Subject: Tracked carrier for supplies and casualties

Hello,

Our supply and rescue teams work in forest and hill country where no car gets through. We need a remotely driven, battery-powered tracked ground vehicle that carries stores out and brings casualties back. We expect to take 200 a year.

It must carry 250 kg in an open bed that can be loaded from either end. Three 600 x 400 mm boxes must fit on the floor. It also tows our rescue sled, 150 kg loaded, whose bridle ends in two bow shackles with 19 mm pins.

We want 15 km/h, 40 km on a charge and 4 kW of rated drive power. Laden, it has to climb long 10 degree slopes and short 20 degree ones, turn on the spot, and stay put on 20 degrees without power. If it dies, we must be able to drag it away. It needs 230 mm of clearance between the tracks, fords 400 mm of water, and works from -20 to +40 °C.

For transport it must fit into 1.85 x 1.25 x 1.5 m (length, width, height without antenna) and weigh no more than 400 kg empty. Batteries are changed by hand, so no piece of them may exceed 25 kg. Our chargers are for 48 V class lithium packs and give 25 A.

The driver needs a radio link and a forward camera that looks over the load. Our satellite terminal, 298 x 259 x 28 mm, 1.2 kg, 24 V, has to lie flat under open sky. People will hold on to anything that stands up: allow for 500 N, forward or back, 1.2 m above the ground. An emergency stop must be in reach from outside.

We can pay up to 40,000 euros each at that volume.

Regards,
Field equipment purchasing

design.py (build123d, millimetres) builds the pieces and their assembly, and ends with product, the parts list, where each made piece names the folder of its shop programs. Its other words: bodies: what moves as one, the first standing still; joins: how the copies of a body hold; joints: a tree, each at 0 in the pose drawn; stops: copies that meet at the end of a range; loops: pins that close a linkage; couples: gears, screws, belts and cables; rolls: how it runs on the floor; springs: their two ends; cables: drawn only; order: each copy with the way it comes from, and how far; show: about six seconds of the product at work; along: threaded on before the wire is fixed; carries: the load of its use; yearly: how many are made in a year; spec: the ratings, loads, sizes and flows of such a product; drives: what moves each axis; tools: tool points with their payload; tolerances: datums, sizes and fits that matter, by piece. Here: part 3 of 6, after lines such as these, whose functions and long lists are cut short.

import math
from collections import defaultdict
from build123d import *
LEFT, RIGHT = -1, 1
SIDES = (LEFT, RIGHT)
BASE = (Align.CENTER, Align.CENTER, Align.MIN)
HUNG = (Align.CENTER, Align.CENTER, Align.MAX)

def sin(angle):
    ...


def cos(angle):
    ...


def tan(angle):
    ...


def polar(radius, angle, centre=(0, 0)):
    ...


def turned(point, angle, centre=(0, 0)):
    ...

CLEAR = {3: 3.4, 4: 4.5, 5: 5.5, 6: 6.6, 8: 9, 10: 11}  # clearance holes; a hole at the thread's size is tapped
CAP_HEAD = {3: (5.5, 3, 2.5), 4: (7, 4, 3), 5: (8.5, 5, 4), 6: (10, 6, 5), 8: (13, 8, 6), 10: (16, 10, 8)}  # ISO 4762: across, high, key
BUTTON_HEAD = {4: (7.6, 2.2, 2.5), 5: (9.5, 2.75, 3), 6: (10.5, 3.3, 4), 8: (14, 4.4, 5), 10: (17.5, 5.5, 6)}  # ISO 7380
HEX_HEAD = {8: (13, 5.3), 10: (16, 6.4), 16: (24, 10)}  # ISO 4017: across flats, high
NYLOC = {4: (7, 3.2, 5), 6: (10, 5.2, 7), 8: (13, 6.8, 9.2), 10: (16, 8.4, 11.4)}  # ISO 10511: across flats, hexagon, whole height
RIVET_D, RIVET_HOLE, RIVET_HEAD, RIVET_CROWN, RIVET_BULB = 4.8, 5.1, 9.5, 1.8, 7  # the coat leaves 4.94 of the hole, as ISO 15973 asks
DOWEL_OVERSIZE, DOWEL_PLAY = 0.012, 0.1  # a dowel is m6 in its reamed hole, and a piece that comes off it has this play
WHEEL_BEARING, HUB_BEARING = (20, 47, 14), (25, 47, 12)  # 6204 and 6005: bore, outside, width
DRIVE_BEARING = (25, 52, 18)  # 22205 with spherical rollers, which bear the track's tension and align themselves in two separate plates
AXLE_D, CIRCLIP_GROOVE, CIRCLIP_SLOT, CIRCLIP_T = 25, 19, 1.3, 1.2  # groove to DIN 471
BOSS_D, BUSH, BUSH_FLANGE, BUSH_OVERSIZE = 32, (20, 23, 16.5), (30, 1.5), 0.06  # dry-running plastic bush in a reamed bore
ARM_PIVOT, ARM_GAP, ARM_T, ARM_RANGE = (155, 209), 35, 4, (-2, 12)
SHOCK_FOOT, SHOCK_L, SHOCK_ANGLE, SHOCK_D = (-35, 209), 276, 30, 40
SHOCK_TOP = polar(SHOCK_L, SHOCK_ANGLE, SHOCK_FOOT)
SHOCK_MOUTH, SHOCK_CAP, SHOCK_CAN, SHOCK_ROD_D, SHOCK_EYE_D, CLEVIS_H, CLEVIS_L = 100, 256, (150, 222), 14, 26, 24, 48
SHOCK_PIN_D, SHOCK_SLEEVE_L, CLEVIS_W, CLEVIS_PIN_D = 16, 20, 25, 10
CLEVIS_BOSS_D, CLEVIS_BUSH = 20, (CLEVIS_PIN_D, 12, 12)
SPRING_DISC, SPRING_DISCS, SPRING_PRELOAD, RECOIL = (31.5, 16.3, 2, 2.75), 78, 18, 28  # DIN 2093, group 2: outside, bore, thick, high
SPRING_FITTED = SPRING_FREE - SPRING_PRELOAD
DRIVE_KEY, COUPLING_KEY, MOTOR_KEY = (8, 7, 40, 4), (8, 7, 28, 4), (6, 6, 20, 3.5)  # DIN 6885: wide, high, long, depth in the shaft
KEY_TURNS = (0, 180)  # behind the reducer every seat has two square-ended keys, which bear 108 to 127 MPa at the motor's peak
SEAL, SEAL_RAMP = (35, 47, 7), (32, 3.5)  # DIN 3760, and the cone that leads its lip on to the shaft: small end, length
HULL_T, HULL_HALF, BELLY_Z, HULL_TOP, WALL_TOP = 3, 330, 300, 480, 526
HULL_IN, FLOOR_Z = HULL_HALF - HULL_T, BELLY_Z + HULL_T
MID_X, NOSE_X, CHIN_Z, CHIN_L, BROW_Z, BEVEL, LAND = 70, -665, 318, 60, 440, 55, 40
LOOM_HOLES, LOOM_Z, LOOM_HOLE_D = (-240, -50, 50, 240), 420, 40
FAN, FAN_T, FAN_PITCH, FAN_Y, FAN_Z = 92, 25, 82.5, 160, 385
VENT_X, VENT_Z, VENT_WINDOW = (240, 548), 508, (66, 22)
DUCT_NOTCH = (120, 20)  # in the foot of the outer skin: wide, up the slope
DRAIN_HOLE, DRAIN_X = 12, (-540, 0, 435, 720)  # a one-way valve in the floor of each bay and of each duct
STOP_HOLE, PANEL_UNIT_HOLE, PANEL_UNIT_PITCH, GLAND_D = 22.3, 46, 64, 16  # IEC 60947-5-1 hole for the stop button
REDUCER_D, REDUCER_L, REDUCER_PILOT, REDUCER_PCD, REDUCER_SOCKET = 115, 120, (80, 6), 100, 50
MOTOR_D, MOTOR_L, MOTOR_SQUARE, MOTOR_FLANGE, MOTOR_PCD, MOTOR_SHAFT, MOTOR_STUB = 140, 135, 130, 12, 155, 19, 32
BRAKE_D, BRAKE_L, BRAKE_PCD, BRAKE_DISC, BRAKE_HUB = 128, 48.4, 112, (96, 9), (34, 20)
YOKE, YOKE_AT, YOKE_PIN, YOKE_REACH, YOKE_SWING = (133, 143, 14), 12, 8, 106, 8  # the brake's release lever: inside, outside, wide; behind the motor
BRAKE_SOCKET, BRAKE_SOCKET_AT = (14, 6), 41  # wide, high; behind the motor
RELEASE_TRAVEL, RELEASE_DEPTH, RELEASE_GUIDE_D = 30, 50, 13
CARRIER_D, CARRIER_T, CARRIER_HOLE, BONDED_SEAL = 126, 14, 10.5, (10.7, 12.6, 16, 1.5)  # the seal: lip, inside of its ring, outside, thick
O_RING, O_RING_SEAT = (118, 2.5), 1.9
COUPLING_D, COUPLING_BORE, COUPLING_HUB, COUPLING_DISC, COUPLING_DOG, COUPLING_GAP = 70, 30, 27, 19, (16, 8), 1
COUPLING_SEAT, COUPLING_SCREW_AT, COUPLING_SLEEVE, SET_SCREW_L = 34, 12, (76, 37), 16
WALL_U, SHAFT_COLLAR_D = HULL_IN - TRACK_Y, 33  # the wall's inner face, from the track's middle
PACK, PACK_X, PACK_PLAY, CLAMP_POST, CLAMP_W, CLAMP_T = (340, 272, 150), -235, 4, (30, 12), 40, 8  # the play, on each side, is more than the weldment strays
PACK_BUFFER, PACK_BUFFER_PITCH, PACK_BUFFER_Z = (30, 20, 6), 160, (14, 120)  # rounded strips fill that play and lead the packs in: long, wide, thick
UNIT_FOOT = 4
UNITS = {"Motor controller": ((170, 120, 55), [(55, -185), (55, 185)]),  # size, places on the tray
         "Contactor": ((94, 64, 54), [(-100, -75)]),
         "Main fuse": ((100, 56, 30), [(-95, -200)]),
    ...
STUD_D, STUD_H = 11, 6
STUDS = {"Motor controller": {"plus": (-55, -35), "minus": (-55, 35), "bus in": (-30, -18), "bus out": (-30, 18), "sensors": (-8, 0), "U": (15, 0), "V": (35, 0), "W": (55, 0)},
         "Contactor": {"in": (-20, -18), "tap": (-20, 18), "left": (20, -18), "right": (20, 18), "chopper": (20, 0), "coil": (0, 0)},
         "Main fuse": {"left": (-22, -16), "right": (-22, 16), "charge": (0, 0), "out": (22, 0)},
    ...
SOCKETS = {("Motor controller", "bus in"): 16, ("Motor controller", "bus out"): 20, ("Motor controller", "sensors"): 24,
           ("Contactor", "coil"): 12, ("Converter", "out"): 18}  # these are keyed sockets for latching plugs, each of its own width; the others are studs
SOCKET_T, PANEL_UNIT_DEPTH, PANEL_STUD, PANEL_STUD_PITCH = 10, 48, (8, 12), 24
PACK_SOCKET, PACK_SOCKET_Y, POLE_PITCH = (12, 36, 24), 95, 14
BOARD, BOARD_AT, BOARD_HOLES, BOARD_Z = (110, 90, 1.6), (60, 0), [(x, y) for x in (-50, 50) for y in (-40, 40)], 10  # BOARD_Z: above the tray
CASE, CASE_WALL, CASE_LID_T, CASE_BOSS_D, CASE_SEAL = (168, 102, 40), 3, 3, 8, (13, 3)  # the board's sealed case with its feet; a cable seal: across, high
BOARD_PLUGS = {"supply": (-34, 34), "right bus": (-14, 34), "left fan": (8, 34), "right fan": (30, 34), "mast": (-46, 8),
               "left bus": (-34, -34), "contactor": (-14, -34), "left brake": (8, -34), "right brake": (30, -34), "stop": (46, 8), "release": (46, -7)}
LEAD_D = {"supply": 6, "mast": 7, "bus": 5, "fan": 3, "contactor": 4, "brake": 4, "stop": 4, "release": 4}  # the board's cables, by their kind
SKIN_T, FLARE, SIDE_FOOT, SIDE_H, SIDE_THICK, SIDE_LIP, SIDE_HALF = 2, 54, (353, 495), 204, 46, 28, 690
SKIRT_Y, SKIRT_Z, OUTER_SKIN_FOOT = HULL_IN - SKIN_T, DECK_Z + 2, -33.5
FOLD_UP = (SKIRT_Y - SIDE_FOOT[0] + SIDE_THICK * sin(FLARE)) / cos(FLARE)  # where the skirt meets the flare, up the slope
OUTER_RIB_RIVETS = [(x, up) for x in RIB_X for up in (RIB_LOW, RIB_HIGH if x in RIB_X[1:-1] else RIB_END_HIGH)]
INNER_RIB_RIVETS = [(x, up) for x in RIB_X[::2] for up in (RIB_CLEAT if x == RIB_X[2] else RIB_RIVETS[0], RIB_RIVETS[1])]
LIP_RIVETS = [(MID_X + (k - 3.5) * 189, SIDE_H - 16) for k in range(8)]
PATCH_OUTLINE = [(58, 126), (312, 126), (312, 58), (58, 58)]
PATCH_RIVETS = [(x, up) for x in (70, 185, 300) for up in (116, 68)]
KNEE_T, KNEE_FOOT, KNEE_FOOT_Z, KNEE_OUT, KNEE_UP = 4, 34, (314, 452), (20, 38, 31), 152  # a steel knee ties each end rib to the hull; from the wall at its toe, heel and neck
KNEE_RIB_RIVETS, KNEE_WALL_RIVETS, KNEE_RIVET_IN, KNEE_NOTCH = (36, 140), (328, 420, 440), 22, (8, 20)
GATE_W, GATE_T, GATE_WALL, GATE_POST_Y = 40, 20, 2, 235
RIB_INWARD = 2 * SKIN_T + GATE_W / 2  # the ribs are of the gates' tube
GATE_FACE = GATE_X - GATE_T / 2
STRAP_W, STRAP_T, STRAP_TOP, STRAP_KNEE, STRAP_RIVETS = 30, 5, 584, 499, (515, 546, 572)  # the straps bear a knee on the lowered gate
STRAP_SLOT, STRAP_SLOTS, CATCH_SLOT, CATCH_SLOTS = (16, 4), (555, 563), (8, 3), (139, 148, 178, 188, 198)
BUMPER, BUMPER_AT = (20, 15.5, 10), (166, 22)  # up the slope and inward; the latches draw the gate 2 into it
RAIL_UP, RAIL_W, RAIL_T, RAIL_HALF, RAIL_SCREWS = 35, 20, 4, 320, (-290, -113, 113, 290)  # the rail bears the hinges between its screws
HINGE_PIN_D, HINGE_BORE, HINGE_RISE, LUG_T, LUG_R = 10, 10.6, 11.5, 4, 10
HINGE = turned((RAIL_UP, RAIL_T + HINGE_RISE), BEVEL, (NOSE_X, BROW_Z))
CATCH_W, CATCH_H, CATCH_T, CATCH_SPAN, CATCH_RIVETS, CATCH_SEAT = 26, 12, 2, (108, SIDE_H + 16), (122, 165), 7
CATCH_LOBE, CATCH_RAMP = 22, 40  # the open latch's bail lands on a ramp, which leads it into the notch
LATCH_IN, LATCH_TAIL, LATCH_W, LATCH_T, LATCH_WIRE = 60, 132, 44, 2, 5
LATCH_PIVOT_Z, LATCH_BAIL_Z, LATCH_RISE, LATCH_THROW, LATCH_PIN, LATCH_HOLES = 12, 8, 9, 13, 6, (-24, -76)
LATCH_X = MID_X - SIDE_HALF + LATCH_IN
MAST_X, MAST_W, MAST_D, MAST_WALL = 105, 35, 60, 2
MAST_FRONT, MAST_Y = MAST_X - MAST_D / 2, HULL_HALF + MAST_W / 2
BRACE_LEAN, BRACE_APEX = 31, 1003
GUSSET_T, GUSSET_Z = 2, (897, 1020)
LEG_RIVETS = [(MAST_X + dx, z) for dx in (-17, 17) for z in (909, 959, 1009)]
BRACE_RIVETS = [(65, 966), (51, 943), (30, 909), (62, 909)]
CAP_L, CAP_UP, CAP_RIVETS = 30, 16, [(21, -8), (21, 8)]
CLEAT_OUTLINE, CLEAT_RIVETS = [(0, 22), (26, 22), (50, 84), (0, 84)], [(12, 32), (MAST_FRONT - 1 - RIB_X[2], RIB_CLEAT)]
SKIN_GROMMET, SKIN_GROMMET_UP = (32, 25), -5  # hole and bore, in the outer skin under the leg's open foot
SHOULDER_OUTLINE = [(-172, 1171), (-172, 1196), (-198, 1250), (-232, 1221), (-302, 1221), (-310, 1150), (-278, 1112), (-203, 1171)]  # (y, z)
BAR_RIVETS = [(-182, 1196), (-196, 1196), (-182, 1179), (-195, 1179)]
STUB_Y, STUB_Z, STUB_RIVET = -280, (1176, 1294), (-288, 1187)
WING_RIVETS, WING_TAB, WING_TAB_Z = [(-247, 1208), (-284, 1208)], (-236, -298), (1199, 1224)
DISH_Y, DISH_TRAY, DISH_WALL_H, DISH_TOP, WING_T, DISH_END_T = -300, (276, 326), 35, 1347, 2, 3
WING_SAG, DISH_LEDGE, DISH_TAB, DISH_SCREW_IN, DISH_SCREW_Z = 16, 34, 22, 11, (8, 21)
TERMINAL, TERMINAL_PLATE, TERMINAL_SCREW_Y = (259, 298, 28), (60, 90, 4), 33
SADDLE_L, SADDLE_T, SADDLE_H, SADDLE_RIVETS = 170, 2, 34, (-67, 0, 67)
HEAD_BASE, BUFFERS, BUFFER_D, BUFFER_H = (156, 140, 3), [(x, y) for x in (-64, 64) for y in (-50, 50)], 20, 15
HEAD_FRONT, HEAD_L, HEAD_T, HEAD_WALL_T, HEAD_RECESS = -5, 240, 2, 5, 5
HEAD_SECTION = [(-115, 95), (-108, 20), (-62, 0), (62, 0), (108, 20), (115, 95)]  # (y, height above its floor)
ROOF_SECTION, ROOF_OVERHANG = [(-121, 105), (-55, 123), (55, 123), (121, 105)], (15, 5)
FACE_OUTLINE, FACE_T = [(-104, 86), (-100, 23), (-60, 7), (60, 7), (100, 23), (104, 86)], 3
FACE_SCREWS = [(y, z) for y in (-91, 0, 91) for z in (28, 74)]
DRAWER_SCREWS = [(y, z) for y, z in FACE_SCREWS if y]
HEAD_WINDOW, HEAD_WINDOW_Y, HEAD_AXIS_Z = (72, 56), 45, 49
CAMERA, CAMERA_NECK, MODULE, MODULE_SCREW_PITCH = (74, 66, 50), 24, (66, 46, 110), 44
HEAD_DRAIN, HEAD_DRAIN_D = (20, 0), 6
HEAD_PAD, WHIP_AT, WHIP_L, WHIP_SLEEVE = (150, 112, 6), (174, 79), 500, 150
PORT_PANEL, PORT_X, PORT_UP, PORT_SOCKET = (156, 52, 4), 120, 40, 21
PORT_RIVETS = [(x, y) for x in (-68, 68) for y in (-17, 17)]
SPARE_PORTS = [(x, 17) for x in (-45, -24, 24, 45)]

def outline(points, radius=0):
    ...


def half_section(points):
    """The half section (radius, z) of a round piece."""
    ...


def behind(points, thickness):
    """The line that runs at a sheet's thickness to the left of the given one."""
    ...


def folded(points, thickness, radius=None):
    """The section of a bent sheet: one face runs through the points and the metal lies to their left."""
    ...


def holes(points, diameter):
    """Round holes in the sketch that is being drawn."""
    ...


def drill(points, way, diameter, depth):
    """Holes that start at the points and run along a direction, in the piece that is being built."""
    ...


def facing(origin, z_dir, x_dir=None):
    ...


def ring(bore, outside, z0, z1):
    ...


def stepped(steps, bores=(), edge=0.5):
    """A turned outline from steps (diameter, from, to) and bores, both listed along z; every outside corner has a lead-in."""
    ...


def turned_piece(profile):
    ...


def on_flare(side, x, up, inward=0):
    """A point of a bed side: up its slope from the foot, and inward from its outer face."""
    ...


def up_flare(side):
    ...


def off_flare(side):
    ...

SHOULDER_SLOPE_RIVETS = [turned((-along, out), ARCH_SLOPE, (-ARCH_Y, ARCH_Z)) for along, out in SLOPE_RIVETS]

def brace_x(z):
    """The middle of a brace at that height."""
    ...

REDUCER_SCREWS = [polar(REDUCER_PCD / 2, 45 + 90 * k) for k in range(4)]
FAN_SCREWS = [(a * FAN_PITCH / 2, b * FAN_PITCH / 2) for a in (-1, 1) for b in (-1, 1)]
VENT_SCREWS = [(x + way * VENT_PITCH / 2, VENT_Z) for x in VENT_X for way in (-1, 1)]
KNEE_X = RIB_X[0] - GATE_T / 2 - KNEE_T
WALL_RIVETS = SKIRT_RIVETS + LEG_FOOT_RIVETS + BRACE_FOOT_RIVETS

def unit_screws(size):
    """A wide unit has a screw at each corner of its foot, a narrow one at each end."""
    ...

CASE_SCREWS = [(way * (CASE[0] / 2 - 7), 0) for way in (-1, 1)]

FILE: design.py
# ================================================================ bed
def flare_plane(inward):
    """For the right side: x along the vehicle, y up the slope, z inward."""
    return Plane(on_flare(RIGHT, 0, 0, inward), x_dir=(1, 0, 0), z_dir=-Vector(off_flare(RIGHT)))


def flare_z(up, inward):
    return on_flare(RIGHT, 0, up, inward)[2]


MAST_CUT_UP = (FOLD_UP + 6, (MAST_Y + MAST_W / 2 - SIDE_FOOT[0] + SIDE_THICK * sin(FLARE)) / cos(FLARE) + 1.5)
BRACE_HALF = MAST_D / 2 / cos(BRACE_LEAN) + 1
CLEATS = [(brace_x(flare_z(MAST_CUT_UP[0], 0) + 20) - BRACE_HALF, -1), (brace_x(flare_z(MAST_CUT_UP[1], SIDE_THICK + 2)) + BRACE_HALF, 1),
          (MAST_FRONT - 1, -1), (MAST_FRONT + MAST_D + 1, 1)]  # x of the edge that lies against the tube, and the way that the cleat points
CLEAT_HOLES = [(x + way * dx, up) for x, way in CLEATS for dx, up in CLEAT_RIVETS]
LATCH_RIVETS = [x for hole in LATCH_HOLES for x in (LATCH_X - hole, 2 * MID_X - LATCH_X + hole)]

def make_right_side_skin():
    """The inner skin of a bed side: skirt, flare, rim and the lip over the outer skin."""
    corners = [turned(point, FLARE, SIDE_FOOT) for point in ((SIDE_H - SIDE_LIP, 0), (SIDE_H, 0), (SIDE_H, SIDE_THICK), (FOLD_UP, SIDE_THICK))]
    inward, (low, high) = -Vector(off_flare(RIGHT)), MAST_CUT_UP
    brace_edges = [[brace_x(flare_z(up, SIDE_THICK - 1)) + way * (BRACE_HALF + 1) for up in MAST_CUT_UP] for way in (-1, 1)]
    leg_edges = [[MAST_X + way * (MAST_D / 2 + 0.5)] * 2 for way in (-1, 1)]
    with BuildPart() as skin:
        extrude(Plane.YZ.offset(MID_X) * folded([*corners, (SKIRT_Y, SKIRT_Z)], SKIN_T), amount=SIDE_HALF, both=True)
        for front, rear in (brace_edges, leg_edges):  # the openings for the mast run on through the fold
            opening = [(front[0], low - 10), (rear[0], low - 10), (rear[0], low), (rear[1], high), (front[1], high), (front[0], low)]
            extrude(flare_plane(SIDE_THICK - 5) * outline(opening), amount=8, mode=Mode.SUBTRACT)
            with Locations(((front[0] + rear[0]) / 2, SKIRT_Y, flare_z(FOLD_UP, SIDE_THICK) - 6)):
                Box(rear[0] - front[0], 8, 10, align=BASE, mode=Mode.SUBTRACT)
        drill([(x, SKIRT_Y, z) for x, z in WALL_RIVETS], (0, 1, 0), RIVET_HOLE, SKIN_T)
        drill([(x, SKIRT_Y, z) for x, z in VENT_SCREWS], (0, 1, 0), CLEAR[6], SKIN_T)
        with BuildSketch(Plane.XZ.offset(-SKIRT_Y)):
            with Locations(*[(x, VENT_Z) for x in VENT_X]):
                RectangleRounded(*VENT_WINDOW, 5)
        extrude(amount=-SKIN_T, mode=Mode.SUBTRACT)
        drill([on_flare(RIGHT, x, up) for x, up in LIP_RIVETS], inward, RIVET_HOLE, SKIN_T)
        drill([on_flare(RIGHT, x, up, SIDE_THICK - SKIN_T) for x, up in sorted({*INNER_RIB_RIVETS, *CLEAT_HOLES})], inward, RIVET_HOLE, SKIN_T)
        drill([on_flare(RIGHT, x, SIDE_H - SKIN_T, SIDE_THICK / 2) for x in LATCH_RIVETS], up_flare(RIGHT), RIVET_HOLE, SKIN_T)
    return skin.part


def make_left_side_skin():
    with BuildPart() as skin:
        add(make_right_side_skin())
        mirror(about=Plane.XZ, mode=Mode.REPLACE)
    return skin.part


def make_outer_skin():
    """x along the vehicle, y up the slope."""
    with BuildPart() as skin:
        with BuildSketch():
            with Locations((MID_X, OUTER_SKIN_FOOT)):
                RectangleRounded(2 * SIDE_HALF, SIDE_H - 5 - OUTER_SKIN_FOOT, 2, align=(Align.CENTER, Align.MIN))
            with Locations(*[(MID_X + way * SIDE_HALF, KNEE_NOTCH[1]) for way in (-1, 1)]):
                RectangleRounded(2 * KNEE_NOTCH[0], SIDE_H, 1, align=(Align.CENTER, Align.MAX), mode=Mode.SUBTRACT)
            with Locations(*[(x, DUCT_NOTCH[1]) for x in VENT_X]):
                RectangleRounded(DUCT_NOTCH[0], SIDE_H, 5, align=(Align.CENTER, Align.MAX), mode=Mode.SUBTRACT)
            holes([(MAST_X, SKIN_GROMMET_UP)], SKIN_GROMMET[0])
            holes(LIP_RIVETS + PATCH_RIVETS + OUTER_RIB_RIVETS, RIVET_HOLE)
        extrude(amount=SKIN_T)
    return skin.part


def make_side_knee_a():
    """For the front of the right side and the rear of the left: its foot lies on the hull's wall, and its arm between the skins"""
    (low, high), (toe, heel, neck), relief = KNEE_FOOT_Z, (HULL_HALF + out for out in KNEE_OUT), HULL_HALF + 2 * KNEE_T + 1
    outer, inner = 2 * SKIN_T + 1, SIDE_THICK - SKIN_T - 1

    def at_y(y, inward):
        return turned(((y - SIDE_FOOT[0] + inward * sin(FLARE)) / cos(FLARE), inward), FLARE, SIDE_FOOT)

    arm = [at_y(neck, outer), *[turned((KNEE_UP, inward), FLARE, SIDE_FOOT) for inward in (outer, inner)], at_y(HULL_HALF + 1, inner)]
    with BuildPart() as knee:
        extrude(Plane.XY.offset(low) * folded([(KNEE_X, relief), (KNEE_X, HULL_HALF), (KNEE_X + KNEE_FOOT, HULL_HALF)], KNEE_T), amount=high - low, dir=(0, 0, 1))
        with BuildSketch(Plane.YZ.offset(KNEE_X)):
            Polygon((relief, low), (toe, low), (heel, high - 40), (heel, high + 12), (neck, high + 26), *arm, (HULL_HALF + 1, high + 14), (relief, high + 6), align=None)
            holes([turned((up, RIB_INWARD), FLARE, SIDE_FOOT) for up in KNEE_RIB_RIVETS], RIVET_HOLE)
        extrude(amount=KNEE_T)
        drill([(KNEE_X + KNEE_RIVET_IN, HULL_HALF, z) for z in KNEE_WALL_RIVETS], (0, 1, 0), RIVET_HOLE, KNEE_T)
    return knee.part


def make_side_knee_b():
    with BuildPart() as knee:
        add(make_side_knee_a())
        mirror(about=Plane.XZ, mode=Mode.REPLACE)
    return knee.part


def make_side_doubler():
    with BuildPart() as patch:
        with BuildSketch():
            add(outline(PATCH_OUTLINE, 4))
            holes(PATCH_RIVETS, RIVET_HOLE)
        extrude(amount=SKIN_T)
    return patch.part


def make_mast_cleat():
    with BuildPart() as cleat:
        with BuildSketch():
            add(outline(CLEAT_OUTLINE, 4))
            holes(CLEAT_RIVETS, RIVET_HOLE)
        extrude(amount=SKIN_T)
    return cleat.part


def make_hinge_rail():
    """x across the vehicle."""
    with BuildPart() as rail:
        with BuildSketch():
            RectangleRounded(2 * RAIL_HALF, RAIL_W, 3)
            holes([(y, 0) for y in RAIL_SCREWS], CLEAR[5])
        extrude(amount=RAIL_T)
    return rail.part


def make_hinge_lug():
    """The pin's axis is the origin, and the foot lies toward -y."""
    with BuildPart() as lug:
        with BuildSketch():
            Circle(LUG_R)
            Rectangle(2 * LUG_R, HINGE_RISE, align=(Align.CENTER, Align.MAX))
            holes([(0, 0)], HINGE_BORE)
        extrude(amount=LUG_T)
    return lug.part


def make_hinge_strap():
    """Down the gate's face, out at the knee and curled round the pin."""
    eye, knee = HINGE_BORE / 2, (GATE_FACE, STRAP_KNEE)
    reach = math.dist(knee, HINGE)
    meet = math.degrees(math.atan2(knee[1] - HINGE[1], knee[0] - HINGE[0]) + math.acos(eye / reach))
    with BuildPart() as strap:
        extrude(Plane.XZ * folded([polar(eye, meet, HINGE), knee, (GATE_FACE, STRAP_TOP)], STRAP_T), amount=STRAP_W / 2, both=True)
        curl = Plane((HINGE[0], 0, HINGE[1]), x_dir=(cos(meet), 0, sin(meet)), z_dir=(0, -1, 0))
        revolve(curl * ring(2 * eye, 2 * (eye + STRAP_T), -STRAP_W / 2, STRAP_W / 2), Axis(curl.origin, curl.z_dir), 270)
        drill([(GATE_FACE, 0, z) for z in STRAP_RIVETS], (-1, 0, 0), RIVET_HOLE, STRAP_T)
        with BuildSketch(Plane.YZ.offset(GATE_FACE)):
            with Locations(*[(0, z) for z in STRAP_SLOTS]):
                SlotOverall(*STRAP_SLOT)
        extrude(amount=-STRAP_T, mode=Mode.SUBTRACT)
    return strap.part


def make_latch_catch():
    """A channel on the gate's end tube: z runs up the slope, y away from the gate. The bail lies in the notches of its flanges."""
    half, seat, notch, (low, high) = CATCH_W / 2, (CATCH_SEAT + LATCH_WIRE / 2, SIDE_H + LATCH_BAIL_Z), LATCH_WIRE / 2 + 0.05, CATCH_SPAN
    root = polar(notch, 270 - CATCH_RAMP, seat)
    lobe = root[1] - (CATCH_LOBE - root[0]) * tan(CATCH_RAMP)
    edge = [(CATCH_H - 2, low), (CATCH_H, lobe - 26), (CATCH_LOBE, lobe - 5), (CATCH_LOBE, lobe), root, (seat[0], seat[1] + notch), (CATCH_H, seat[1] + notch), (CATCH_H, high)]
    with BuildPart() as catch:
        extrude(Plane.XY.offset(low) * folded([(-half, CATCH_LOBE), (-half, 0), (half, 0), (half, CATCH_LOBE)], CATCH_T), amount=high - low)
        with BuildSketch(Plane.YZ):
            Polygon((2 * CATCH_LOBE, low), (2 * CATCH_LOBE, high), *reversed(edge), align=None)
            with Locations(seat):
                Circle(notch)
        extrude(amount=half, both=True, mode=Mode.SUBTRACT)
        drill([(0, 0, up) for up in CATCH_RIVETS], (0, 1, 0), RIVET_HOLE, CATCH_T)
        with BuildSketch(Plane.XZ):
            with Locations(*[(0, up) for up in CATCH_SLOTS]):
                SlotOverall(*CATCH_SLOT)
        extrude(amount=-CATCH_T, mode=Mode.SUBTRACT)
    return catch.part


# ================================================================ mast fittings
def make_mast_gusset():
    low, high = GUSSET_Z
    toe = MAST_FRONT - (BRACE_APEX - low) * tan(BRACE_LEAN)
    with BuildPart() as gusset:
        with BuildSketch():
            add(outline([(toe, low), (MAST_FRONT + MAST_D, low), (MAST_FRONT + MAST_D, high), (MAST_FRONT, high), (MAST_FRONT, BRACE_APEX)], 3))
            holes(LEG_RIVETS + BRACE_RIVETS, RIVET_HOLE)
        extrude(amount=GUSSET_T)
    return gusset.part


def make_brace_cap():
    """It closes the top of the brace against the leg; x runs down the brace's face."""
    with BuildPart() as cap:
        extrude(Plane.XZ * folded([polar(CAP_UP, 180 - BRACE_LEAN), (0, 0), (CAP_L, 0)], GUSSET_T), amount=MAST_W / 2 - 1, both=True)
        drill([(x, y, 0) for x, y in CAP_RIVETS], (0, 0, 1), RIVET_HOLE, GUSSET_T)
    return cap.part


SHOULDER_RIVETS = BAR_RIVETS + SHOULDER_SLOPE_RIVETS + [STUB_RIVET]


def make_shoulder_plate():
    with BuildPart() as plate:
        with BuildSketch():
            add(outline(SHOULDER_OUTLINE, 4))
            holes(SHOULDER_RIVETS + WING_RIVETS, RIVET_HOLE)
        extrude(amount=GUSSET_T)
    return plate.part


DISH_FRONT, DISH_LOW = MAST_X - DISH_TRAY[0] / 2, DISH_TOP - DISH_WALL_H
DISH_SCREWS = [(DISH_Y + way * (DISH_TRAY[1] / 2 - DISH_SCREW_IN), DISH_TOP - down) for way in (-1, 1) for down in DISH_SCREW_Z]


def make_front_tray_wing():
    """One wall of the terminal's tray, and the hollow-sided web that slopes down to the shoulder plate."""
    tab_x = MAST_FRONT - GUSSET_T - WING_T
    top, foot = (DISH_FRONT, DISH_LOW), (tab_x, WING_TAB_Z[1])
    down = (Vector(foot) - Vector(top)).normalized()
    web, long = Plane((DISH_FRONT, 0, DISH_LOW), x_dir=(0, 1, 0), z_dir=(-down.Y, 0, down.X)), math.dist(top, foot)
    with BuildPart() as wing:
        extrude(Plane.XZ.offset(-DISH_Y) * folded([(DISH_FRONT, DISH_TOP), top, foot, (tab_x, WING_TAB_Z[0])], WING_T), amount=DISH_TRAY[1] / 2, both=True)
        for way, tab in zip((1, -1), WING_TAB):
            edge = DISH_Y + way * DISH_TRAY[1] / 2
            with BuildSketch(web) as hollow:
                with BuildLine():
                    SagittaArc((edge, -10), (tab, 8 - long), -way * WING_SAG)
                    Polyline((tab, 8 - long), (tab, -long - 60), (edge, -long - 60), (edge, -10))
                make_face()
            extrude(amount=30, both=True, mode=Mode.SUBTRACT)
        drill([(tab_x, y, z) for y, z in WING_RIVETS], (1, 0, 0), RIVET_HOLE, WING_T)
        drill([(DISH_FRONT, y, z) for y, z in DISH_SCREWS], (1, 0, 0), CLEAR[4], WING_T)
    return wing.part


def make_rear_tray_wing():
    with BuildPart() as wing:
        add(make_front_tray_wing())
        mirror(about=Plane.YZ.offset(MAST_X), mode=Mode.REPLACE)
    return wing.part


def make_tray_end():
    """Its outer face is y = 0 and its top z = 0; the terminal lies on its ledge."""
    half, bend = DISH_TRAY[0] / 2 - WING_T, 2 * DISH_END_T + 1
    with BuildPart() as end:
        extrude(folded([(-half, DISH_TAB), (-half, 0), (half, 0), (half, DISH_TAB)], DISH_END_T), amount=bend - DISH_WALL_H)
        extrude(Plane.YZ * folded([(0, -DISH_WALL_H / 2), (0, -DISH_WALL_H), (DISH_LEDGE, -DISH_WALL_H)], DISH_END_T), amount=half - bend - 2, both=True)
        drill([(-half, DISH_SCREW_IN, -down) for down in DISH_SCREW_Z], (1, 0, 0), CLEAR[4], 2 * half)
    return end.part


def make_terminal_plate():
    with BuildPart() as plate:
        with BuildSketch():
            RectangleRounded(*TERMINAL_PLATE[:2], 5)
            holes([(0, way * TERMINAL_SCREW_Y) for way in (-1, 1)], CLEAR[6])
        extrude(amount=TERMINAL_PLATE[2])
    return plate.part


# ================================================================ head: x runs back from its front edge, z up from its floor
def make_head_saddle():
    """Its inside lies on the arch's bar at z = 0."""
    half = MAST_D / 2
    with BuildPart() as saddle:
        extrude(Plane.XZ * folded([(-half, -SADDLE_H), (-half, 0), (half, 0), (half, -SADDLE_H)], SADDLE_T), amount=SADDLE_L / 2, both=True)
        drill([(-half - SADDLE_T, y, -MAST_W / 2) for y in SADDLE_RIVETS], (1, 0, 0), RIVET_HOLE, MAST_D + 2 * SADDLE_T)
    return saddle.part


def make_head_base():
    with BuildPart() as base:
        with BuildSketch():
            RectangleRounded(*HEAD_BASE[:2], 6)
            holes(BUFFERS, CLEAR[6])
        extrude(amount=HEAD_BASE[2])
    return base.part


HEAD_BUFFERS = [(MAST_X - HEAD_FRONT + x, y) for x, y in BUFFERS]
HEAD_TOP = HEAD_SECTION[0][1]


def port_frame(side):
    """On the outside of the head's sloping side: x along it, y up, z outward (turned half round on the right)."""
    (y0, z0), (y1, z1) = HEAD_SECTION[-2:]
    up = Vector(0, side * (y1 - y0), z1 - z0).normalized()
    return facing(Vector(PORT_X - HEAD_FRONT, side * y0, z0) + up * PORT_UP, (0, side * up.Z, -abs(up.Y)), (-side, 0, 0))


def make_head_shell():
    with BuildPart() as shell:
        extrude(Plane.YZ * folded(HEAD_SECTION, HEAD_T), amount=HEAD_L)
        drill([(x, y, 0) for x, y in HEAD_BUFFERS], (0, 0, 1), CLEAR[6], HEAD_T)
        drill([(*HEAD_DRAIN, 0)], (0, 0, 1), HEAD_DRAIN_D, HEAD_T)
        for side in SIDES:
            with BuildSketch(Plane(port_frame(side))):
                RectangleRounded(PORT_PANEL[0] - 44, PORT_PANEL[1] - 8, 5)
                with Locations(*PORT_RIVETS):
                    Circle(RIVET_HOLE / 2)
            extrude(amount=-HEAD_T, mode=Mode.SUBTRACT)
    return shell.part


def make_head_pad():
    """It is welded into the head's floor and takes the studs of the rubber mounts"""
    with BuildPart() as pad:
        with BuildSketch():
            RectangleRounded(*HEAD_PAD[:2], 5)
            holes(BUFFERS, 6)
        extrude(amount=HEAD_PAD[2])
    return pad.part


def head_wall(windows, size, screws):
    """It closes one end of the shell, and its gable carries the roof."""
    inside = behind(HEAD_SECTION, HEAD_T + 0.1)
    gable = [(y, z) for y, z in reversed(ROOF_SECTION[1:3])]
    eave = ROOF_SECTION[0][1] + (ROOF_SECTION[1][1] - ROOF_SECTION[0][1]) * (inside[0][0] - ROOF_SECTION[0][0]) / (ROOF_SECTION[1][0] - ROOF_SECTION[0][0])
    with BuildPart() as wall:
        with BuildSketch():
            add(outline([*inside[1:-1], inside[-1], (inside[-1][0], eave), *gable, (inside[0][0], eave), inside[0]], 2.5))
            with Locations(*[(y, HEAD_AXIS_Z) for y in windows]):
                RectangleRounded(*size, 5, mode=Mode.SUBTRACT)
            holes(screws, 4)
        extrude(amount=HEAD_WALL_T)
    return wall.part


def make_head_wall():
    return head_wall([side * HEAD_WINDOW_Y for side in SIDES], HEAD_WINDOW, FACE_SCREWS)


def make_rear_head_wall():
    """One wide window lets both modules out with their leads plugged"""
    return head_wall([0], (2 * HEAD_WINDOW_Y + HEAD_WINDOW[0], HEAD_WINDOW[1]), DRAWER_SCREWS)


HEAD_INSIDE = (HEAD_RECESS + HEAD_WALL_T, HEAD_L - HEAD_RECESS - HEAD_WALL_T)
WHIP_IN_HEAD = (WHIP_AT[0] - HEAD_FRONT, WHIP_AT[1])


def make_head_lid():
    with BuildPart() as lid:
        with BuildSketch():
            with Locations((HEAD_L / 2, 0)):
                Rectangle(HEAD_INSIDE[1] - HEAD_INSIDE[0], 2 * HEAD_SECTION[-1][0])
            holes([WHIP_IN_HEAD], GLAND_D + 0.2)  # N-type bulkhead socket
        extrude(amount=HEAD_T)
    return lid.part


def make_head_roof():
    (y0, z0), (y1, z1) = ROOF_SECTION[2:]
    slope = Vector(0, y1 - y0, z1 - z0).normalized()
    with BuildPart() as roof:
        extrude(Plane.YZ.offset(-ROOF_OVERHANG[0]) * folded(ROOF_SECTION, HEAD_T), amount=HEAD_L + sum(ROOF_OVERHANG))
        drill([Vector(WHIP_IN_HEAD[0], y0, z0) + slope * ((WHIP_AT[1] - y0) / slope.Y)], (0, -slope.Z, slope.Y), 29, HEAD_T)
    return roof.part


def head_face(openings, screws):
    with BuildPart() as face:
        with BuildSketch():
            add(outline(FACE_OUTLINE, 5))
            holes(screws, CLEAR[4])
            if openings:
                holes(openings, CAMERA_NECK + 0.4)
        extrude(amount=FACE_T)
    return face.part


def module_screws(y):
    return [(y + way * MODULE_SCREW_PITCH / 2, HEAD_AXIS_Z) for way in (-1, 1)]


def make_camera_panel():
    return head_face([(HEAD_WINDOW_Y, HEAD_AXIS_Z)], FACE_SCREWS + module_screws(HEAD_WINDOW_Y))


def make_radio_panel():
    """The radio and the network switch hang on it, and come out with it like a drawer"""
    return head_face([], DRAWER_SCREWS + module_screws(-HEAD_WINDOW_Y) + module_screws(HEAD_WINDOW_Y))


def make_port_panel():
    with BuildPart() as panel:
        with BuildSketch():
            RectangleRounded(*PORT_PANEL[:2], 6)
            holes(PORT_RIVETS, RIVET_HOLE)
            holes([(x, y - 3) for x, y in SPARE_PORTS], 4)
            holes([(0, -3)], PORT_SOCKET + 0.2)
        extrude(amount=PORT_PANEL[2])
    return panel.part


# ================================================================ bought: fasteners and bearings
def shank(size, length):
    return [(0, -length), (size / 2 - 0.6, -length), (size / 2, 0.6 - length), (size / 2, 0)]


def hexagon(across_flats, z0, z1, mode=Mode.ADD):
    with BuildSketch(Plane.XY.offset(z0)) as section:
        RegularPolygon(across_flats / 2, 6, major_radius=False)
    extrude(section.sketch, amount=z1 - z0, mode=mode)


def cap_screw(size, length):
    across, high, key = CAP_HEAD[size]
    with BuildPart() as screw:
        revolve(half_section([*shank(size, length), (across / 2, 0), (across / 2, high), (0, high)]), Axis.Z)
        hexagon(key, high / 2, high, Mode.SUBTRACT)
    return screw.part


def button_screw(size, length):
    across, high, key = BUTTON_HEAD[size]
    rim, flat = (across / 2, 0.15 * high), (0.6 * key + 0.1, high)
    with BuildPart() as screw:
        with BuildSketch(Plane.XZ):
            with BuildLine():
                Polyline(flat, (0, high), *shank(size, length), (across / 2, 0), rim)
                RadiusArc(rim, flat, -0.6 * across)
            make_face()
        revolve(axis=Axis.Z)
        hexagon(key, 0.4 * high, high, Mode.SUBTRACT)
    return screw.part


def hex_bolt(size, length):
    with BuildPart() as bolt:
        revolve(half_section([*shank(size, length), (0, 0)]), Axis.Z)
        hexagon(HEX_HEAD[size][0], 0, HEX_HEAD[size][1])
    return bolt.part


def plain_nut(size, across, high):
    with BuildPart() as nut:
        hexagon(across, 0, high)
        drill([(0, 0, 0)], (0, 0, 1), size, high)
    return nut.part


def nyloc_nut(size):
    across, flats, high = NYLOC[size]
    with BuildPart() as nut:
        add(plain_nut(size, across, flats))
        revolve(half_section([(size / 2, flats), (0.47 * across, flats), (0.4 * across, high), (size / 2, high)]), Axis.Z)
    return nut.part


def make_clevis_screw():
    """ISO 7379; the shoulder ends at z = 0."""
    return turned_piece(stepped([(8, -13, 0), (CLEVIS_PIN_D, 0, CLEVIS_W), (16, CLEVIS_W, CLEVIS_W + 7)]))


def blind_rivet(grip):
    """As set, with the stump of its mandrel."""
    rim, crown = (RIVET_HEAD / 2, 0), (1.4, RIVET_CROWN)
    with BuildPart() as rivet:
        with BuildSketch(Plane.XZ):
            with BuildLine():
                Polyline(crown, (1.4, 0.8), (0, 0.8), (0, -grip - 4), (RIVET_D / 2, -grip - 4), (RIVET_BULB / 2, -grip), (RIVET_D / 2, -grip), (RIVET_D / 2, 0), rim)
                RadiusArc(rim, crown, -6)
            make_face()
        revolve(axis=Axis.Z)
    return rivet.part


def make_circlip():
    inner = CIRCLIP_GROOVE / 2
    with BuildPart() as clip:
        with BuildSketch():
            with Locations((0, 0.5)):
                Circle(inner + 2.1)
            with Locations((0, -inner - 1)):
                Rectangle(11.6, 5)
            Circle(inner, mode=Mode.SUBTRACT)
            Rectangle(3.6, 2 * inner, align=(Align.CENTER, Align.MAX), mode=Mode.SUBTRACT)
            holes([(-3.8, -inner - 1.4), (3.8, -inner - 1.4)], 2)
        extrude(amount=CIRCLIP_T)
    return clip.part


def bearing_ring(bearing, outer):
    bore, outside, width = bearing
    race = bore + 0.32 * (outside - bore)
    with BuildPart() as part:
        revolve(ring(race + 0.6, outside, 0, width) if outer else ring(bore, race, 0, width), Axis.Z)
    return part.part


def drive_bearing_ring(outer):
    """The two rings meet in a sphere."""
    bore, outside, width = DRIVE_BEARING
    ball = math.hypot(SHAFT_COLLAR_D / 2 + 0.5, width / 2)
    with BuildPart() as part:
        revolve(ring(bore, outside, 0, width), Axis.Z)
        with Locations((0, 0, width / 2)):
            Sphere(ball + 0.1 * outer, mode=Mode.SUBTRACT if outer else Mode.INTERSECT)
    return part.part


def plain_ring(bore, outside, length):
    with BuildPart() as part:
        revolve(ring(bore, outside, 0, length), Axis.Z)
    return part.part


def make_set_screw():
    """ISO 4026 M8; its top face is z = 0."""
    with BuildPart() as screw:
        revolve(half_section([*shank(8, SET_SCREW_L), (0, 0)]), Axis.Z)
        hexagon(4, -5, 0, Mode.SUBTRACT)
    return screw.part


def make_bush():
    (bore, outside, length), (flange_d, flange_t) = BUSH, BUSH_FLANGE
    return turned_piece(stepped([(outside + BUSH_OVERSIZE, flange_t - length, 0), (flange_d, 0, flange_t)], [(bore, flange_t - length, flange_t)], edge=0.4))


def make_shaft_seal():
    shaft, outside, wide = SEAL[0] / 2, SEAL[1] / 2, SEAL[2]
    return turned_piece([(shaft, 0), (outside, 0), (outside, wide), (outside - 2, wide), (outside - 2, 2), (shaft + 2.5, 2), (shaft + 2.5, wide - 1), (shaft, wide - 2), (shaft + 1, 2)])


def make_o_ring():
    with BuildPart() as seal:
        Torus(sum(O_RING) / 2, O_RING[1] / 2)
    return seal.part


def make_bonded_seal_ring():
    with BuildPart() as seal:
        revolve(ring(*BONDED_SEAL[1:3], 0, BONDED_SEAL[3]), Axis.Z)
    return seal.part


def make_bonded_seal_lip():
    bore, web, thick, proud = BONDED_SEAL[0] / 2, BONDED_SEAL[1] / 2, BONDED_SEAL[3], 0.22
    half = [(bore, 0.3 * thick), (bore + 0.25, -proud), (bore + 0.5, -proud), (web, 0)]
    return turned_piece(half + [(r, thick - z) for r, z in reversed(half)])


def make_gate_bumper():
    with BuildPart() as bumper:
        Cone(BUMPER[0] / 2, BUMPER[1] / 2, BUMPER[2], align=BASE)
        fillet(bumper.edges().group_by(Axis.Z)[-1], 3)
    return bumper.part


def parallel_key(size):
    with BuildPart() as key:
        with BuildSketch():
            SlotOverall(size[2], size[0])
        extrude(amount=size[1])
    return key.part


def square_ended_key(size):
    with BuildPart() as key:
        Box(size[2], size[0], size[1], align=BASE)
    return key.part


def dowel(diameter, length):
    return turned_piece(stepped([(diameter + DOWEL_OVERSIZE, 0, length)], edge=0.6))


def make_recoil_spring():
    return plain_ring(SPRING_DISC[1], SPRING_DISC[0], SPRING_FITTED)


def make_drain_valve():
    """The floor lies above z = 0: water from inside lifts the umbrella, and water from outside shuts it."""
    return turned_piece(stepped([(DRAIN_HOLE + 10, -2, 0), (DRAIN_HOLE, 0, HULL_T), (DRAIN_HOLE + 3, HULL_T, HULL_T + 1.5)], [(0, -2, 0), (DRAIN_HOLE - 4, 0, HULL_T + 1.5)], edge=0.4))


def make_pack_buffer():
    """Its back is z = 0, and its length lies along x."""
    long, wide, thick = PACK_BUFFER
    with BuildPart() as strip:
        with BuildSketch(Plane.YZ):
            with BuildLine():
                ThreePointArc((-wide / 2, 0), (0, thick), (wide / 2, 0))
                Line((wide / 2, 0), (-wide / 2, 0))
            make_face()
        extrude(amount=long / 2, both=True)
    return strip.part


def grommet(hole, bore, panel):
    return turned_piece(stepped([(hole + 5, -panel - 2, -panel), (hole, -panel, 0), (hole + 5, 0, 2)], [(bore, -panel - 2, 2)]))


def make_tube_plug():
    with BuildPart() as plug:
        with BuildSketch():
            RectangleRounded(GATE_W, GATE_T, GATE_WALL + 0.5)
        extrude(amount=2)
        with BuildSketch():
            RectangleRounded(GATE_W - 2 * GATE_WALL, GATE_T - 2 * GATE_WALL, 1)
            RectangleRounded(GATE_W - 8, GATE_T - 8, 1, mode=Mode.SUBTRACT)
        extrude(amount=-12)
    return plug.part


# ================================================================ bought: suspension and drive
def shock_length(arm_angle):
    foot = turned((SHOCK_FOOT[0] - ARM_PIVOT[0], SHOCK_FOOT[1] - ARM_PIVOT[1]), -arm_angle, ARM_PIVOT)
    return math.dist(foot, SHOCK_TOP)


SHOCK_STROKE = [SHOCK_L - shock_length(angle) for angle in ARM_RANGE]
PISTON = (SHOCK_MOUTH + 40, SHOCK_MOUTH + 52)


def make_shock_body():
    """z runs from the clevis pin to the upper eye, and both pins lie along y."""
    room = (PISTON[0] + SHOCK_STROKE[0], PISTON[1] + SHOCK_STROKE[1])
    ribs = [(SHOCK_D - 4 - 3 * (k % 2), SHOCK_MOUTH + 5 * k, SHOCK_MOUTH + 5 * k + 5) for k in range(6)]
    steps = [*ribs, (SHOCK_D, ribs[-1][2], SHOCK_CAN[0]), (SHOCK_D - 5, *SHOCK_CAN), (SHOCK_D, SHOCK_CAN[1], SHOCK_CAP)]
    with BuildPart() as body:
        revolve(half_section(stepped(steps)), Axis.Z)
        drill([(0, 0, SHOCK_MOUTH)], (0, 0, 1), SHOCK_ROD_D + 0.1, room[0] - SHOCK_MOUTH)
        drill([(0, 0, room[0])], (0, 0, 1), 28.1, room[1] - room[0])
        with Locations((0, 0, SHOCK_CAP)):
            Box(18, 18, SHOCK_L - SHOCK_CAP, align=BASE)
        with Locations(Pos(0, 0, SHOCK_L) * Rot(90, 0, 0)):
            Cylinder(SHOCK_EYE_D / 2, SHOCK_SLEEVE_L - 0.6)
            Cylinder(SHOCK_PIN_D / 2, SHOCK_SLEEVE_L, mode=Mode.SUBTRACT)
    return body.part


def make_shock_air_can():
    return turned_piece(stepped([(SHOCK_D - 1, *SHOCK_CAN)], [(SHOCK_D - 5, *SHOCK_CAN)]))


def make_shock_rod():
    with BuildPart() as rod:
        with BuildSketch(Plane.XZ):
            Circle(CLEVIS_H / 2)
            Rectangle(CLEVIS_H, CLEVIS_L, align=(Align.CENTER, Align.MIN))
            holes([(0, 0)], CLEVIS_PIN_D + 0.05)
        extrude(amount=CLEVIS_W / 2, both=True)
        Box(2 * CLEVIS_H, CLEVIS_BUSH[2] + 0.6, CLEVIS_L + 12, mode=Mode.SUBTRACT)
        revolve(half_section(stepped([(SHOCK_ROD_D, CLEVIS_L - 1, PISTON[0]), (28, *PISTON)])), Axis.Z)
    return rod.part


MOTOR_SCREWS = [polar(MOTOR_PCD / 2, 45 + 90 * k) for k in range(4)]
BRAKE_SCREWS = [polar(BRAKE_PCD / 2, 120 * k) for k in range(3)]
MOTOR_KEYS, STACK, MOTOR_GLANDS = (MOTOR_STUB / 2 + 3, -MOTOR_L - BRAKE_HUB[1] / 2 - 1), (-98, -38), (-52, -32)
PLANETS = (-REDUCER_SOCKET - 13, -REDUCER_SOCKET - 1)
PHASE_PITCH, MOTOR_BOX, MOTOR_BOX_X, GLAND_H = 14, (28, 46, 44), MOTOR_D / 2 - 3.5, 6


def keyed_bore(diameter, key, z0, z1, turns=(0,)):
    drill([(0, 0, z0)], (0, 0, 1), diameter + 0.02, z1 - z0)
    with Locations(*[Pos(0, 0, z0) * Rot(0, 0, turn) for turn in turns]):
        Box(diameter / 2 + key[1] - key[3] + 0.3, key[0], z1 - z0, align=(Align.MIN, Align.CENTER, Align.MIN), mode=Mode.SUBTRACT)


def keyed_socket(width, height):
    """A shroud for a latching plug, with a key on one side, where the piece that is being built has its locations."""
    with BuildSketch(mode=Mode.PRIVATE) as mouth:
        RectangleRounded(SOCKET_T, width, 1.5)
        with Locations((SOCKET_T / 2, width / 5)):
            Rectangle(4, 3)
    add(extrude(mouth.sketch, amount=height, mode=Mode.PRIVATE))


def square_flange(z0):
    with BuildSketch(Plane.XY.offset(z0)) as flange:
        RectangleRounded(MOTOR_SQUARE, MOTOR_SQUARE, 12)
    extrude(flange.sketch, amount=MOTOR_FLANGE)

def make_reducer_housing():
    """z points outboard from the face that lies on the hull's wall."""
    bores = [(30, -REDUCER_L, 2 - REDUCER_L), (36.1, 2 - REDUCER_L, PLANETS[0] - 0.1), (90.4, PLANETS[0] - 0.1, PLANETS[1] + 0.1), (50.1, PLANETS[1] + 0.1, REDUCER_PILOT[1])]
    with BuildPart() as housing:
        square_flange(-REDUCER_L)
        revolve(half_section(stepped([(REDUCER_D, 1 - REDUCER_L, 0), (REDUCER_PILOT[0], 0, REDUCER_PILOT[1])])), Axis.Z)
        for diameter, z0, z1 in bores:
            drill([(0, 0, z0)], (0, 0, 1), diameter, z1 - z0)
        revolve(ring(96, 110.05, -REDUCER_L, 4 - REDUCER_L), Axis.Z, mode=Mode.SUBTRACT)
        drill([(x, y, 0) for x, y in REDUCER_SCREWS], (0, 0, -1), 10, 20)
        drill([(x, y, -REDUCER_L) for x, y in MOTOR_SCREWS], (0, 0, 1), 8, MOTOR_FLANGE)
    return housing.part


def make_reducer_output():
    with BuildPart() as carrier:
        revolve(half_section(stepped([(90, *PLANETS), (50, PLANETS[1], REDUCER_PILOT[1])])), Axis.Z)
        keyed_bore(HUB_BEARING[0], DRIVE_KEY, -REDUCER_SOCKET - 1, REDUCER_PILOT[1], KEY_TURNS)
    return carrier.part


def make_reducer_input():
    with BuildPart() as sun:
        revolve(half_section(stepped([(36, 2.1 - REDUCER_L, PLANETS[0] - 0.2)])), Axis.Z)
        keyed_bore(MOTOR_SHAFT, MOTOR_KEY, -REDUCER_L, MOTOR_STUB + 1 - REDUCER_L)
    return sun.part


def make_motor_case():
    """z points to the reducer from the flange's face; the cooling ribs run round it."""
    ribs = [(MOTOR_D - 14 * (k % 2), -MOTOR_L + 18 + 7 * k, -MOTOR_L + 25 + 7 * k) for k in range(1, 12)]
    with BuildPart() as case:
        square_flange(-MOTOR_FLANGE)
        revolve(half_section(stepped([(MOTOR_D, -MOTOR_L, ribs[0][1]), *ribs, (MOTOR_D, ribs[-1][2], -1)], edge=0.3)), Axis.Z)
        revolve(ring(100, 110, 0, 3), Axis.Z)
        with Locations((-MOTOR_BOX_X, 0, sum(MOTOR_GLANDS) / 2)):
            Box(*MOTOR_BOX)
        face = -MOTOR_BOX_X - MOTOR_BOX[0] / 2
        with Locations(*[facing((face, k * PHASE_PITCH, MOTOR_GLANDS[0]), (-1, 0, 0)) for k in (-1, 0, 1)]):  # a gland for each phase
            Cylinder(PHASE_PITCH / 2 - 0.5, GLAND_H, align=BASE)
        with Locations(facing((face, 0, MOTOR_GLANDS[1]), (-1, 0, 0), (0, 0, 1))):
            keyed_socket(24, GLAND_H)
        drill([(0, 0, -MOTOR_L + 16)], (0, 0, 1), 114, MOTOR_L - 32)
        drill([(0, 0, -MOTOR_L)], (0, 0, 1), MOTOR_SHAFT + 0.1, MOTOR_L)
        drill([(x, y, 0) for x, y in MOTOR_SCREWS], (0, 0, -1), CLEAR[8], MOTOR_FLANGE)
        drill([(x, y, -MOTOR_L) for x, y in BRAKE_SCREWS], (0, 0, 1), 6, 14)
    return case.part


def make_motor_stator():
    return turned_piece(stepped([(114, *STACK)], [(69, *STACK)]))


def make_motor_hall_sensors():
    return turned_piece(stepped([(114, STACK[0] - 8, STACK[0] - 6)], [(40, STACK[0] - 8, STACK[0] - 6)], edge=0.2))


def make_motor_rotor():
    wide, high, long, deep = MOTOR_KEY
    steps = [(MOTOR_SHAFT, -MOTOR_L - BRAKE_HUB[1] - 3, 16.1 - MOTOR_L), (25, 16.1 - MOTOR_L, STACK[0]), (68, *STACK), (25, STACK[1], -16.1), (MOTOR_SHAFT, -16.1, MOTOR_STUB)]
    with BuildPart() as rotor:
        revolve(half_section(stepped(steps)), Axis.Z)
        with BuildSketch(Plane.YZ.offset(MOTOR_SHAFT / 2 - deep)):
            with Locations(*[(0, z) for z in MOTOR_KEYS]):
                SlotOverall(long, wide, rotation=90)
        extrude(amount=high, mode=Mode.SUBTRACT)
    return rotor.part


def make_brake_body():
    """It lies behind the motor, in the motor's coordinates; two pins carry the release lever, and its socket faces forward."""
    (disc_d, disc_t), face = BRAKE_DISC, -MOTOR_L
    with BuildPart() as body:
        revolve(half_section(stepped([(BRAKE_D, face - BRAKE_L, face)], [(BRAKE_HUB[0] + 4, face - BRAKE_L, face - disc_t - 0.2), (disc_d + 2, face - disc_t - 0.2, face)])), Axis.Z)
        with Locations(*[facing((0, way * (BRAKE_D / 2 - 1), face - YOKE_AT), (0, way, 0)) for way in (-1, 1)]):
            Cylinder(YOKE_PIN / 2, (YOKE[1] - BRAKE_D) / 2 + 2, align=BASE)
        with Locations(facing((-BRAKE_D / 2 + 2, 0, face - BRAKE_SOCKET_AT), (-1, 0, 0), (0, 0, 1))):
            keyed_socket(BRAKE_SOCKET[0], BRAKE_SOCKET[1] + 2)
        drill([(x, y, face) for x, y in BRAKE_SCREWS], (0, 0, -1), 6.4, BRAKE_L)
    return body.part


def make_brake_lever():
    """A yoke round the front of the brake, with an eye for the release cable; its pins lie along y through the origin."""
    inside, outside, wide = YOKE
    with BuildPart() as lever:
        revolve(ring(inside, outside, -wide / 2, wide / 2), Axis.Z)
        with Locations((wide / 2, 0, 0)):
            Box(outside, 2 * outside, 2 * wide, align=(Align.MIN, Align.CENTER, Align.CENTER), mode=Mode.SUBTRACT)
        with Locations((-inside / 2 - 1, 0, 0)):
            Box(YOKE_REACH + 7 - inside / 2, 14, 8, align=(Align.MAX, Align.CENTER, Align.CENTER))
        drill([(0, -outside, 0)], (0, 1, 0), YOKE_PIN + 0.1, 2 * outside)
        drill([(-YOKE_REACH, 0, -wide)], (0, 0, 1), 5.5, 2 * wide)
    return lever.part


def make_coupling_hub():
    """Its outer face is z = 0; a key lies under each of its two dogs, and a set screw bears on each key."""
    with BuildPart() as hub:
        revolve(half_section(stepped([(COUPLING_D, 0, COUPLING_HUB + COUPLING_DOG[1])], edge=1)), Axis.Z)
        with Locations(*[(0, way * (COUPLING_D + COUPLING_DOG[0]) / 2, COUPLING_HUB) for way in (-1, 1)]):
            Box(2 * COUPLING_D, COUPLING_D, COUPLING_DOG[1], align=BASE, mode=Mode.SUBTRACT)
        keyed_bore(COUPLING_BORE, COUPLING_KEY, 0, COUPLING_HUB + COUPLING_DOG[1], KEY_TURNS)
        drill([(-COUPLING_D, 0, COUPLING_SCREW_AT)], (1, 0, 0), 8, 2 * COUPLING_D)
    return hub.part


def make_coupling_disc():
    """It slides on the dogs of both hubs, in two slots at right angles."""
    wide, deep = COUPLING_DOG
    with BuildPart() as disc:
        revolve(half_section(stepped([(COUPLING_D - 4, 0, COUPLING_DISC)], [(COUPLING_BORE + 4, 0, COUPLING_DISC)])), Axis.Z)
        Box(2 * COUPLING_D, wide + 0.05, deep, align=BASE, mode=Mode.SUBTRACT)
        with Locations((0, 0, COUPLING_DISC)):
            Box(wide + 0.05, 2 * COUPLING_D, deep, align=HUNG, mode=Mode.SUBTRACT)
    return disc.part


def make_brake_disc():
    (disc_d, disc_t), (hub_d, hub_l), face = BRAKE_DISC, BRAKE_HUB, -MOTOR_L - 0.1
    with BuildPart() as disc:
        revolve(half_section(stepped([(hub_d, face - hub_l, face - disc_t), (disc_d, face - disc_t, face)])), Axis.Z)
        keyed_bore(MOTOR_SHAFT, MOTOR_KEY, face - hub_l, face)
    return disc.part


# ================================================================ bought: electrics
def make_battery_pack():
    """Two grips are sunk into its top; its power and signal sockets face the switchgear."""
    with BuildPart() as pack:
        Box(*PACK, align=BASE)
        fillet(pack.edges().filter_by(Axis.Z), 8)
        with Locations(*[(way * (PACK[0] / 2 - 50), 0, PACK[2]) for way in (-1, 1)]):
            Box(36, 120, 25, align=HUNG, mode=Mode.SUBTRACT)
            Box(12, 120, 6, align=HUNG)
        with Locations(*[(PACK[0] / 2 + PACK_SOCKET[0] / 2, way * PACK_SOCKET_Y, LOOM_Z - FLOOR_Z) for way in (-1, 1)]):
            Box(*PACK_SOCKET)
    return pack.part


def tray_unit(name):
    length, width, height = size = UNITS[name][0]
    with BuildPart() as unit:
        with BuildSketch():
            RectangleRounded(length, width, 4)
            holes(unit_screws(size), CLEAR[5])
        extrude(amount=UNIT_FOOT)
        with BuildSketch():
            RectangleRounded(length - 28, width, 4)
        extrude(amount=height)
        for terminal, (x, y) in STUDS[name].items():
            with Locations((x, y, height)):
                if (name, terminal) in SOCKETS:
                    keyed_socket(SOCKETS[name, terminal], STUD_H)
                else:
                    Cylinder(STUD_D / 2, STUD_H, align=BASE)
    return unit.part


CASE_L = CASE[0] - 28
CASE_LID_SCREWS = [(a * (CASE_L / 2 - 6), b * (CASE[1] / 2 - 6)) for a in (-1, 1) for b in (-1, 1)]


def make_board_case():
    """The board stands on four tapped bosses, and the screws of its feet and of its lid lie outside the sealed room."""
    with BuildPart() as case:
        with BuildSketch():
            RectangleRounded(*CASE[:2], 4)
            holes(CASE_SCREWS, CLEAR[5])
        extrude(amount=UNIT_FOOT)
        with BuildSketch():
            RectangleRounded(CASE_L, CASE[1], 4)
        extrude(amount=CASE[2])
        with BuildSketch(Plane.XY.offset(CASE_WALL)):
            RectangleRounded(CASE_L - 2 * CASE_WALL, CASE[1] - 2 * CASE_WALL, 2)
            holes(CASE_LID_SCREWS, 11)
        extrude(amount=CASE[2], mode=Mode.SUBTRACT)
        with Locations(*BOARD_HOLES):
            Cylinder(CASE_BOSS_D / 2, BOARD_Z, align=BASE)
        drill([(x, y, BOARD_Z) for x, y in BOARD_HOLES], (0, 0, -1), 3, BOARD_Z - CASE_WALL)
    return case.part


def make_board_case_lid():
    """A split rubber seal stands over each plug of the board, so that the leads go in with their plugs on."""
    with BuildPart() as lid:
        with BuildSketch():
            RectangleRounded(CASE_L, CASE[1], 4)
        extrude(amount=CASE_LID_T)
        with Locations(*[(x, y, CASE_LID_T) for x, y in CASE_LID_SCREWS]):
            Cylinder(3.5, 2, align=BASE)
        with Locations(*[(x, y, CASE_LID_T) for x, y in BOARD_PLUGS.values()]):
            Cylinder(CASE_SEAL[0] / 2, CASE_SEAL[1], align=BASE)
        for name, (x, y) in BOARD_PLUGS.items():
            drill([(x, y, 0)], (0, 0, 1), LEAD_D[name.split()[-1]], CASE_LID_T + CASE_SEAL[1])
    return lid.part


def make_fan_frame():
    """Its outlet is z = 0."""
    with BuildPart() as frame:
        with BuildSketch():
            RectangleRounded(FAN, FAN, 5)
            holes([(0, 0)], FAN - 3.8)
            holes(FAN_SCREWS, 4.3)
        extrude(amount=FAN_T)
        with PolarLocations(0, 2, angular_range=180):
            Box(FAN - 2, 4, 3, align=BASE)
        revolve(half_section(stepped([(37, 0, 3), (8, 3, 10), (14, 10, 16)])), Axis.Z)
    return frame.part


def make_fan_rotor():
    with BuildPart() as rotor:
        revolve(half_section(stepped([(37, 3.5, FAN_T - 2)])), Axis.Z)
        drill([(0, 0, 3)], (0, 0, 1), 8.1, 6.9)
        drill([(0, 0, 9.9)], (0, 0, 1), 14.1, 6.2)
        with PolarLocations(29.5, 7), Locations((0, 0, 13)):
            Box(25, 22, 1.5, rotation=(40, 0, 0))
    return rotor.part


def make_stop_button_body():
    with BuildPart() as body:
        revolve(half_section(stepped([(22, -13, 0), (29.5, 0, 11)])), Axis.Z)
        drill([(0, 0, 11)], (0, 0, -1), 14.1, 4)
        drill([(0, 0, 7)], (0, 0, -1), 18.1, 9)
    return body.part


def make_stop_button_head():
    with BuildPart() as head:
        revolve(half_section(stepped([(18, 3, 7), (14, 7, 17), (40, 17, 31)])), Axis.Z)
        fillet(head.edges().filter_by(GeomType.CIRCLE).sort_by(Axis.Z)[-1], 0.6)
    return head.part


def make_stop_button_contacts():
    with BuildPart() as contacts:
        with Locations((0, 0, -13)):
            Box(38, 20, 34, align=HUNG)
    return contacts.part


def panel_unit(collar):
    """A flanged unit in the tail: its barrel passes through the panel, which lies under z = 0, and ends in two studs."""
    with BuildPart() as unit:
        with BuildSketch():
            RectangleRounded(PANEL_UNIT_PITCH + 14, PANEL_UNIT_HOLE + 10, 8)
            holes([(way * PANEL_UNIT_PITCH / 2, 0) for way in (-1, 1)], CLEAR[5])
        extrude(amount=UNIT_FOOT)
        revolve(half_section(stepped([(PANEL_UNIT_HOLE - 1, -PANEL_UNIT_DEPTH, collar)])), Axis.Z)
        with Locations(*[(0, way * PANEL_STUD_PITCH / 2, -PANEL_UNIT_DEPTH) for way in (-1, 1)]):
            Cylinder(PANEL_STUD[0] / 2, PANEL_STUD[1], align=HUNG)
    return unit.part


def make_isolator_body():
    with BuildPart() as body:
        add(panel_unit(12))
        drill([(0, 0, 12)], (0, 0, -1), 10.1, 6)
        drill([(0, 0, 6)], (0, 0, -1), 16.1, 4.2)
    return body.part


def make_isolator_knob():
    with BuildPart() as knob:
        revolve(half_section(stepped([(16, 1.9, 5.9), (10, 5.9, 12.1), (40, 12.1, 17)])), Axis.Z)
        with BuildSketch(Plane.XY.offset(17)):
            SlotOverall(40, 11, rotation=90)
        extrude(amount=14)
    return knob.part


def make_charge_socket():
    return panel_unit(22)


def make_release_body():
    """The guide of the brake release's handle; the tail lies under z = 0."""
    with BuildPart() as body:
        hexagon(22, 0, 5)
        revolve(half_section(stepped([(RELEASE_GUIDE_D, -RELEASE_DEPTH, -12), (GLAND_D, -12, 1)])), Axis.Z)
        drill([(0, 0, 5)], (0, 0, -1), 7.1, 10)
        drill([(0, 0, -5)], (0, 0, -1), 10.1, RELEASE_TRAVEL + 6)
        drill([(0, 0, -RELEASE_DEPTH)], (0, 0, 1), 5, RELEASE_DEPTH)
    return body.part
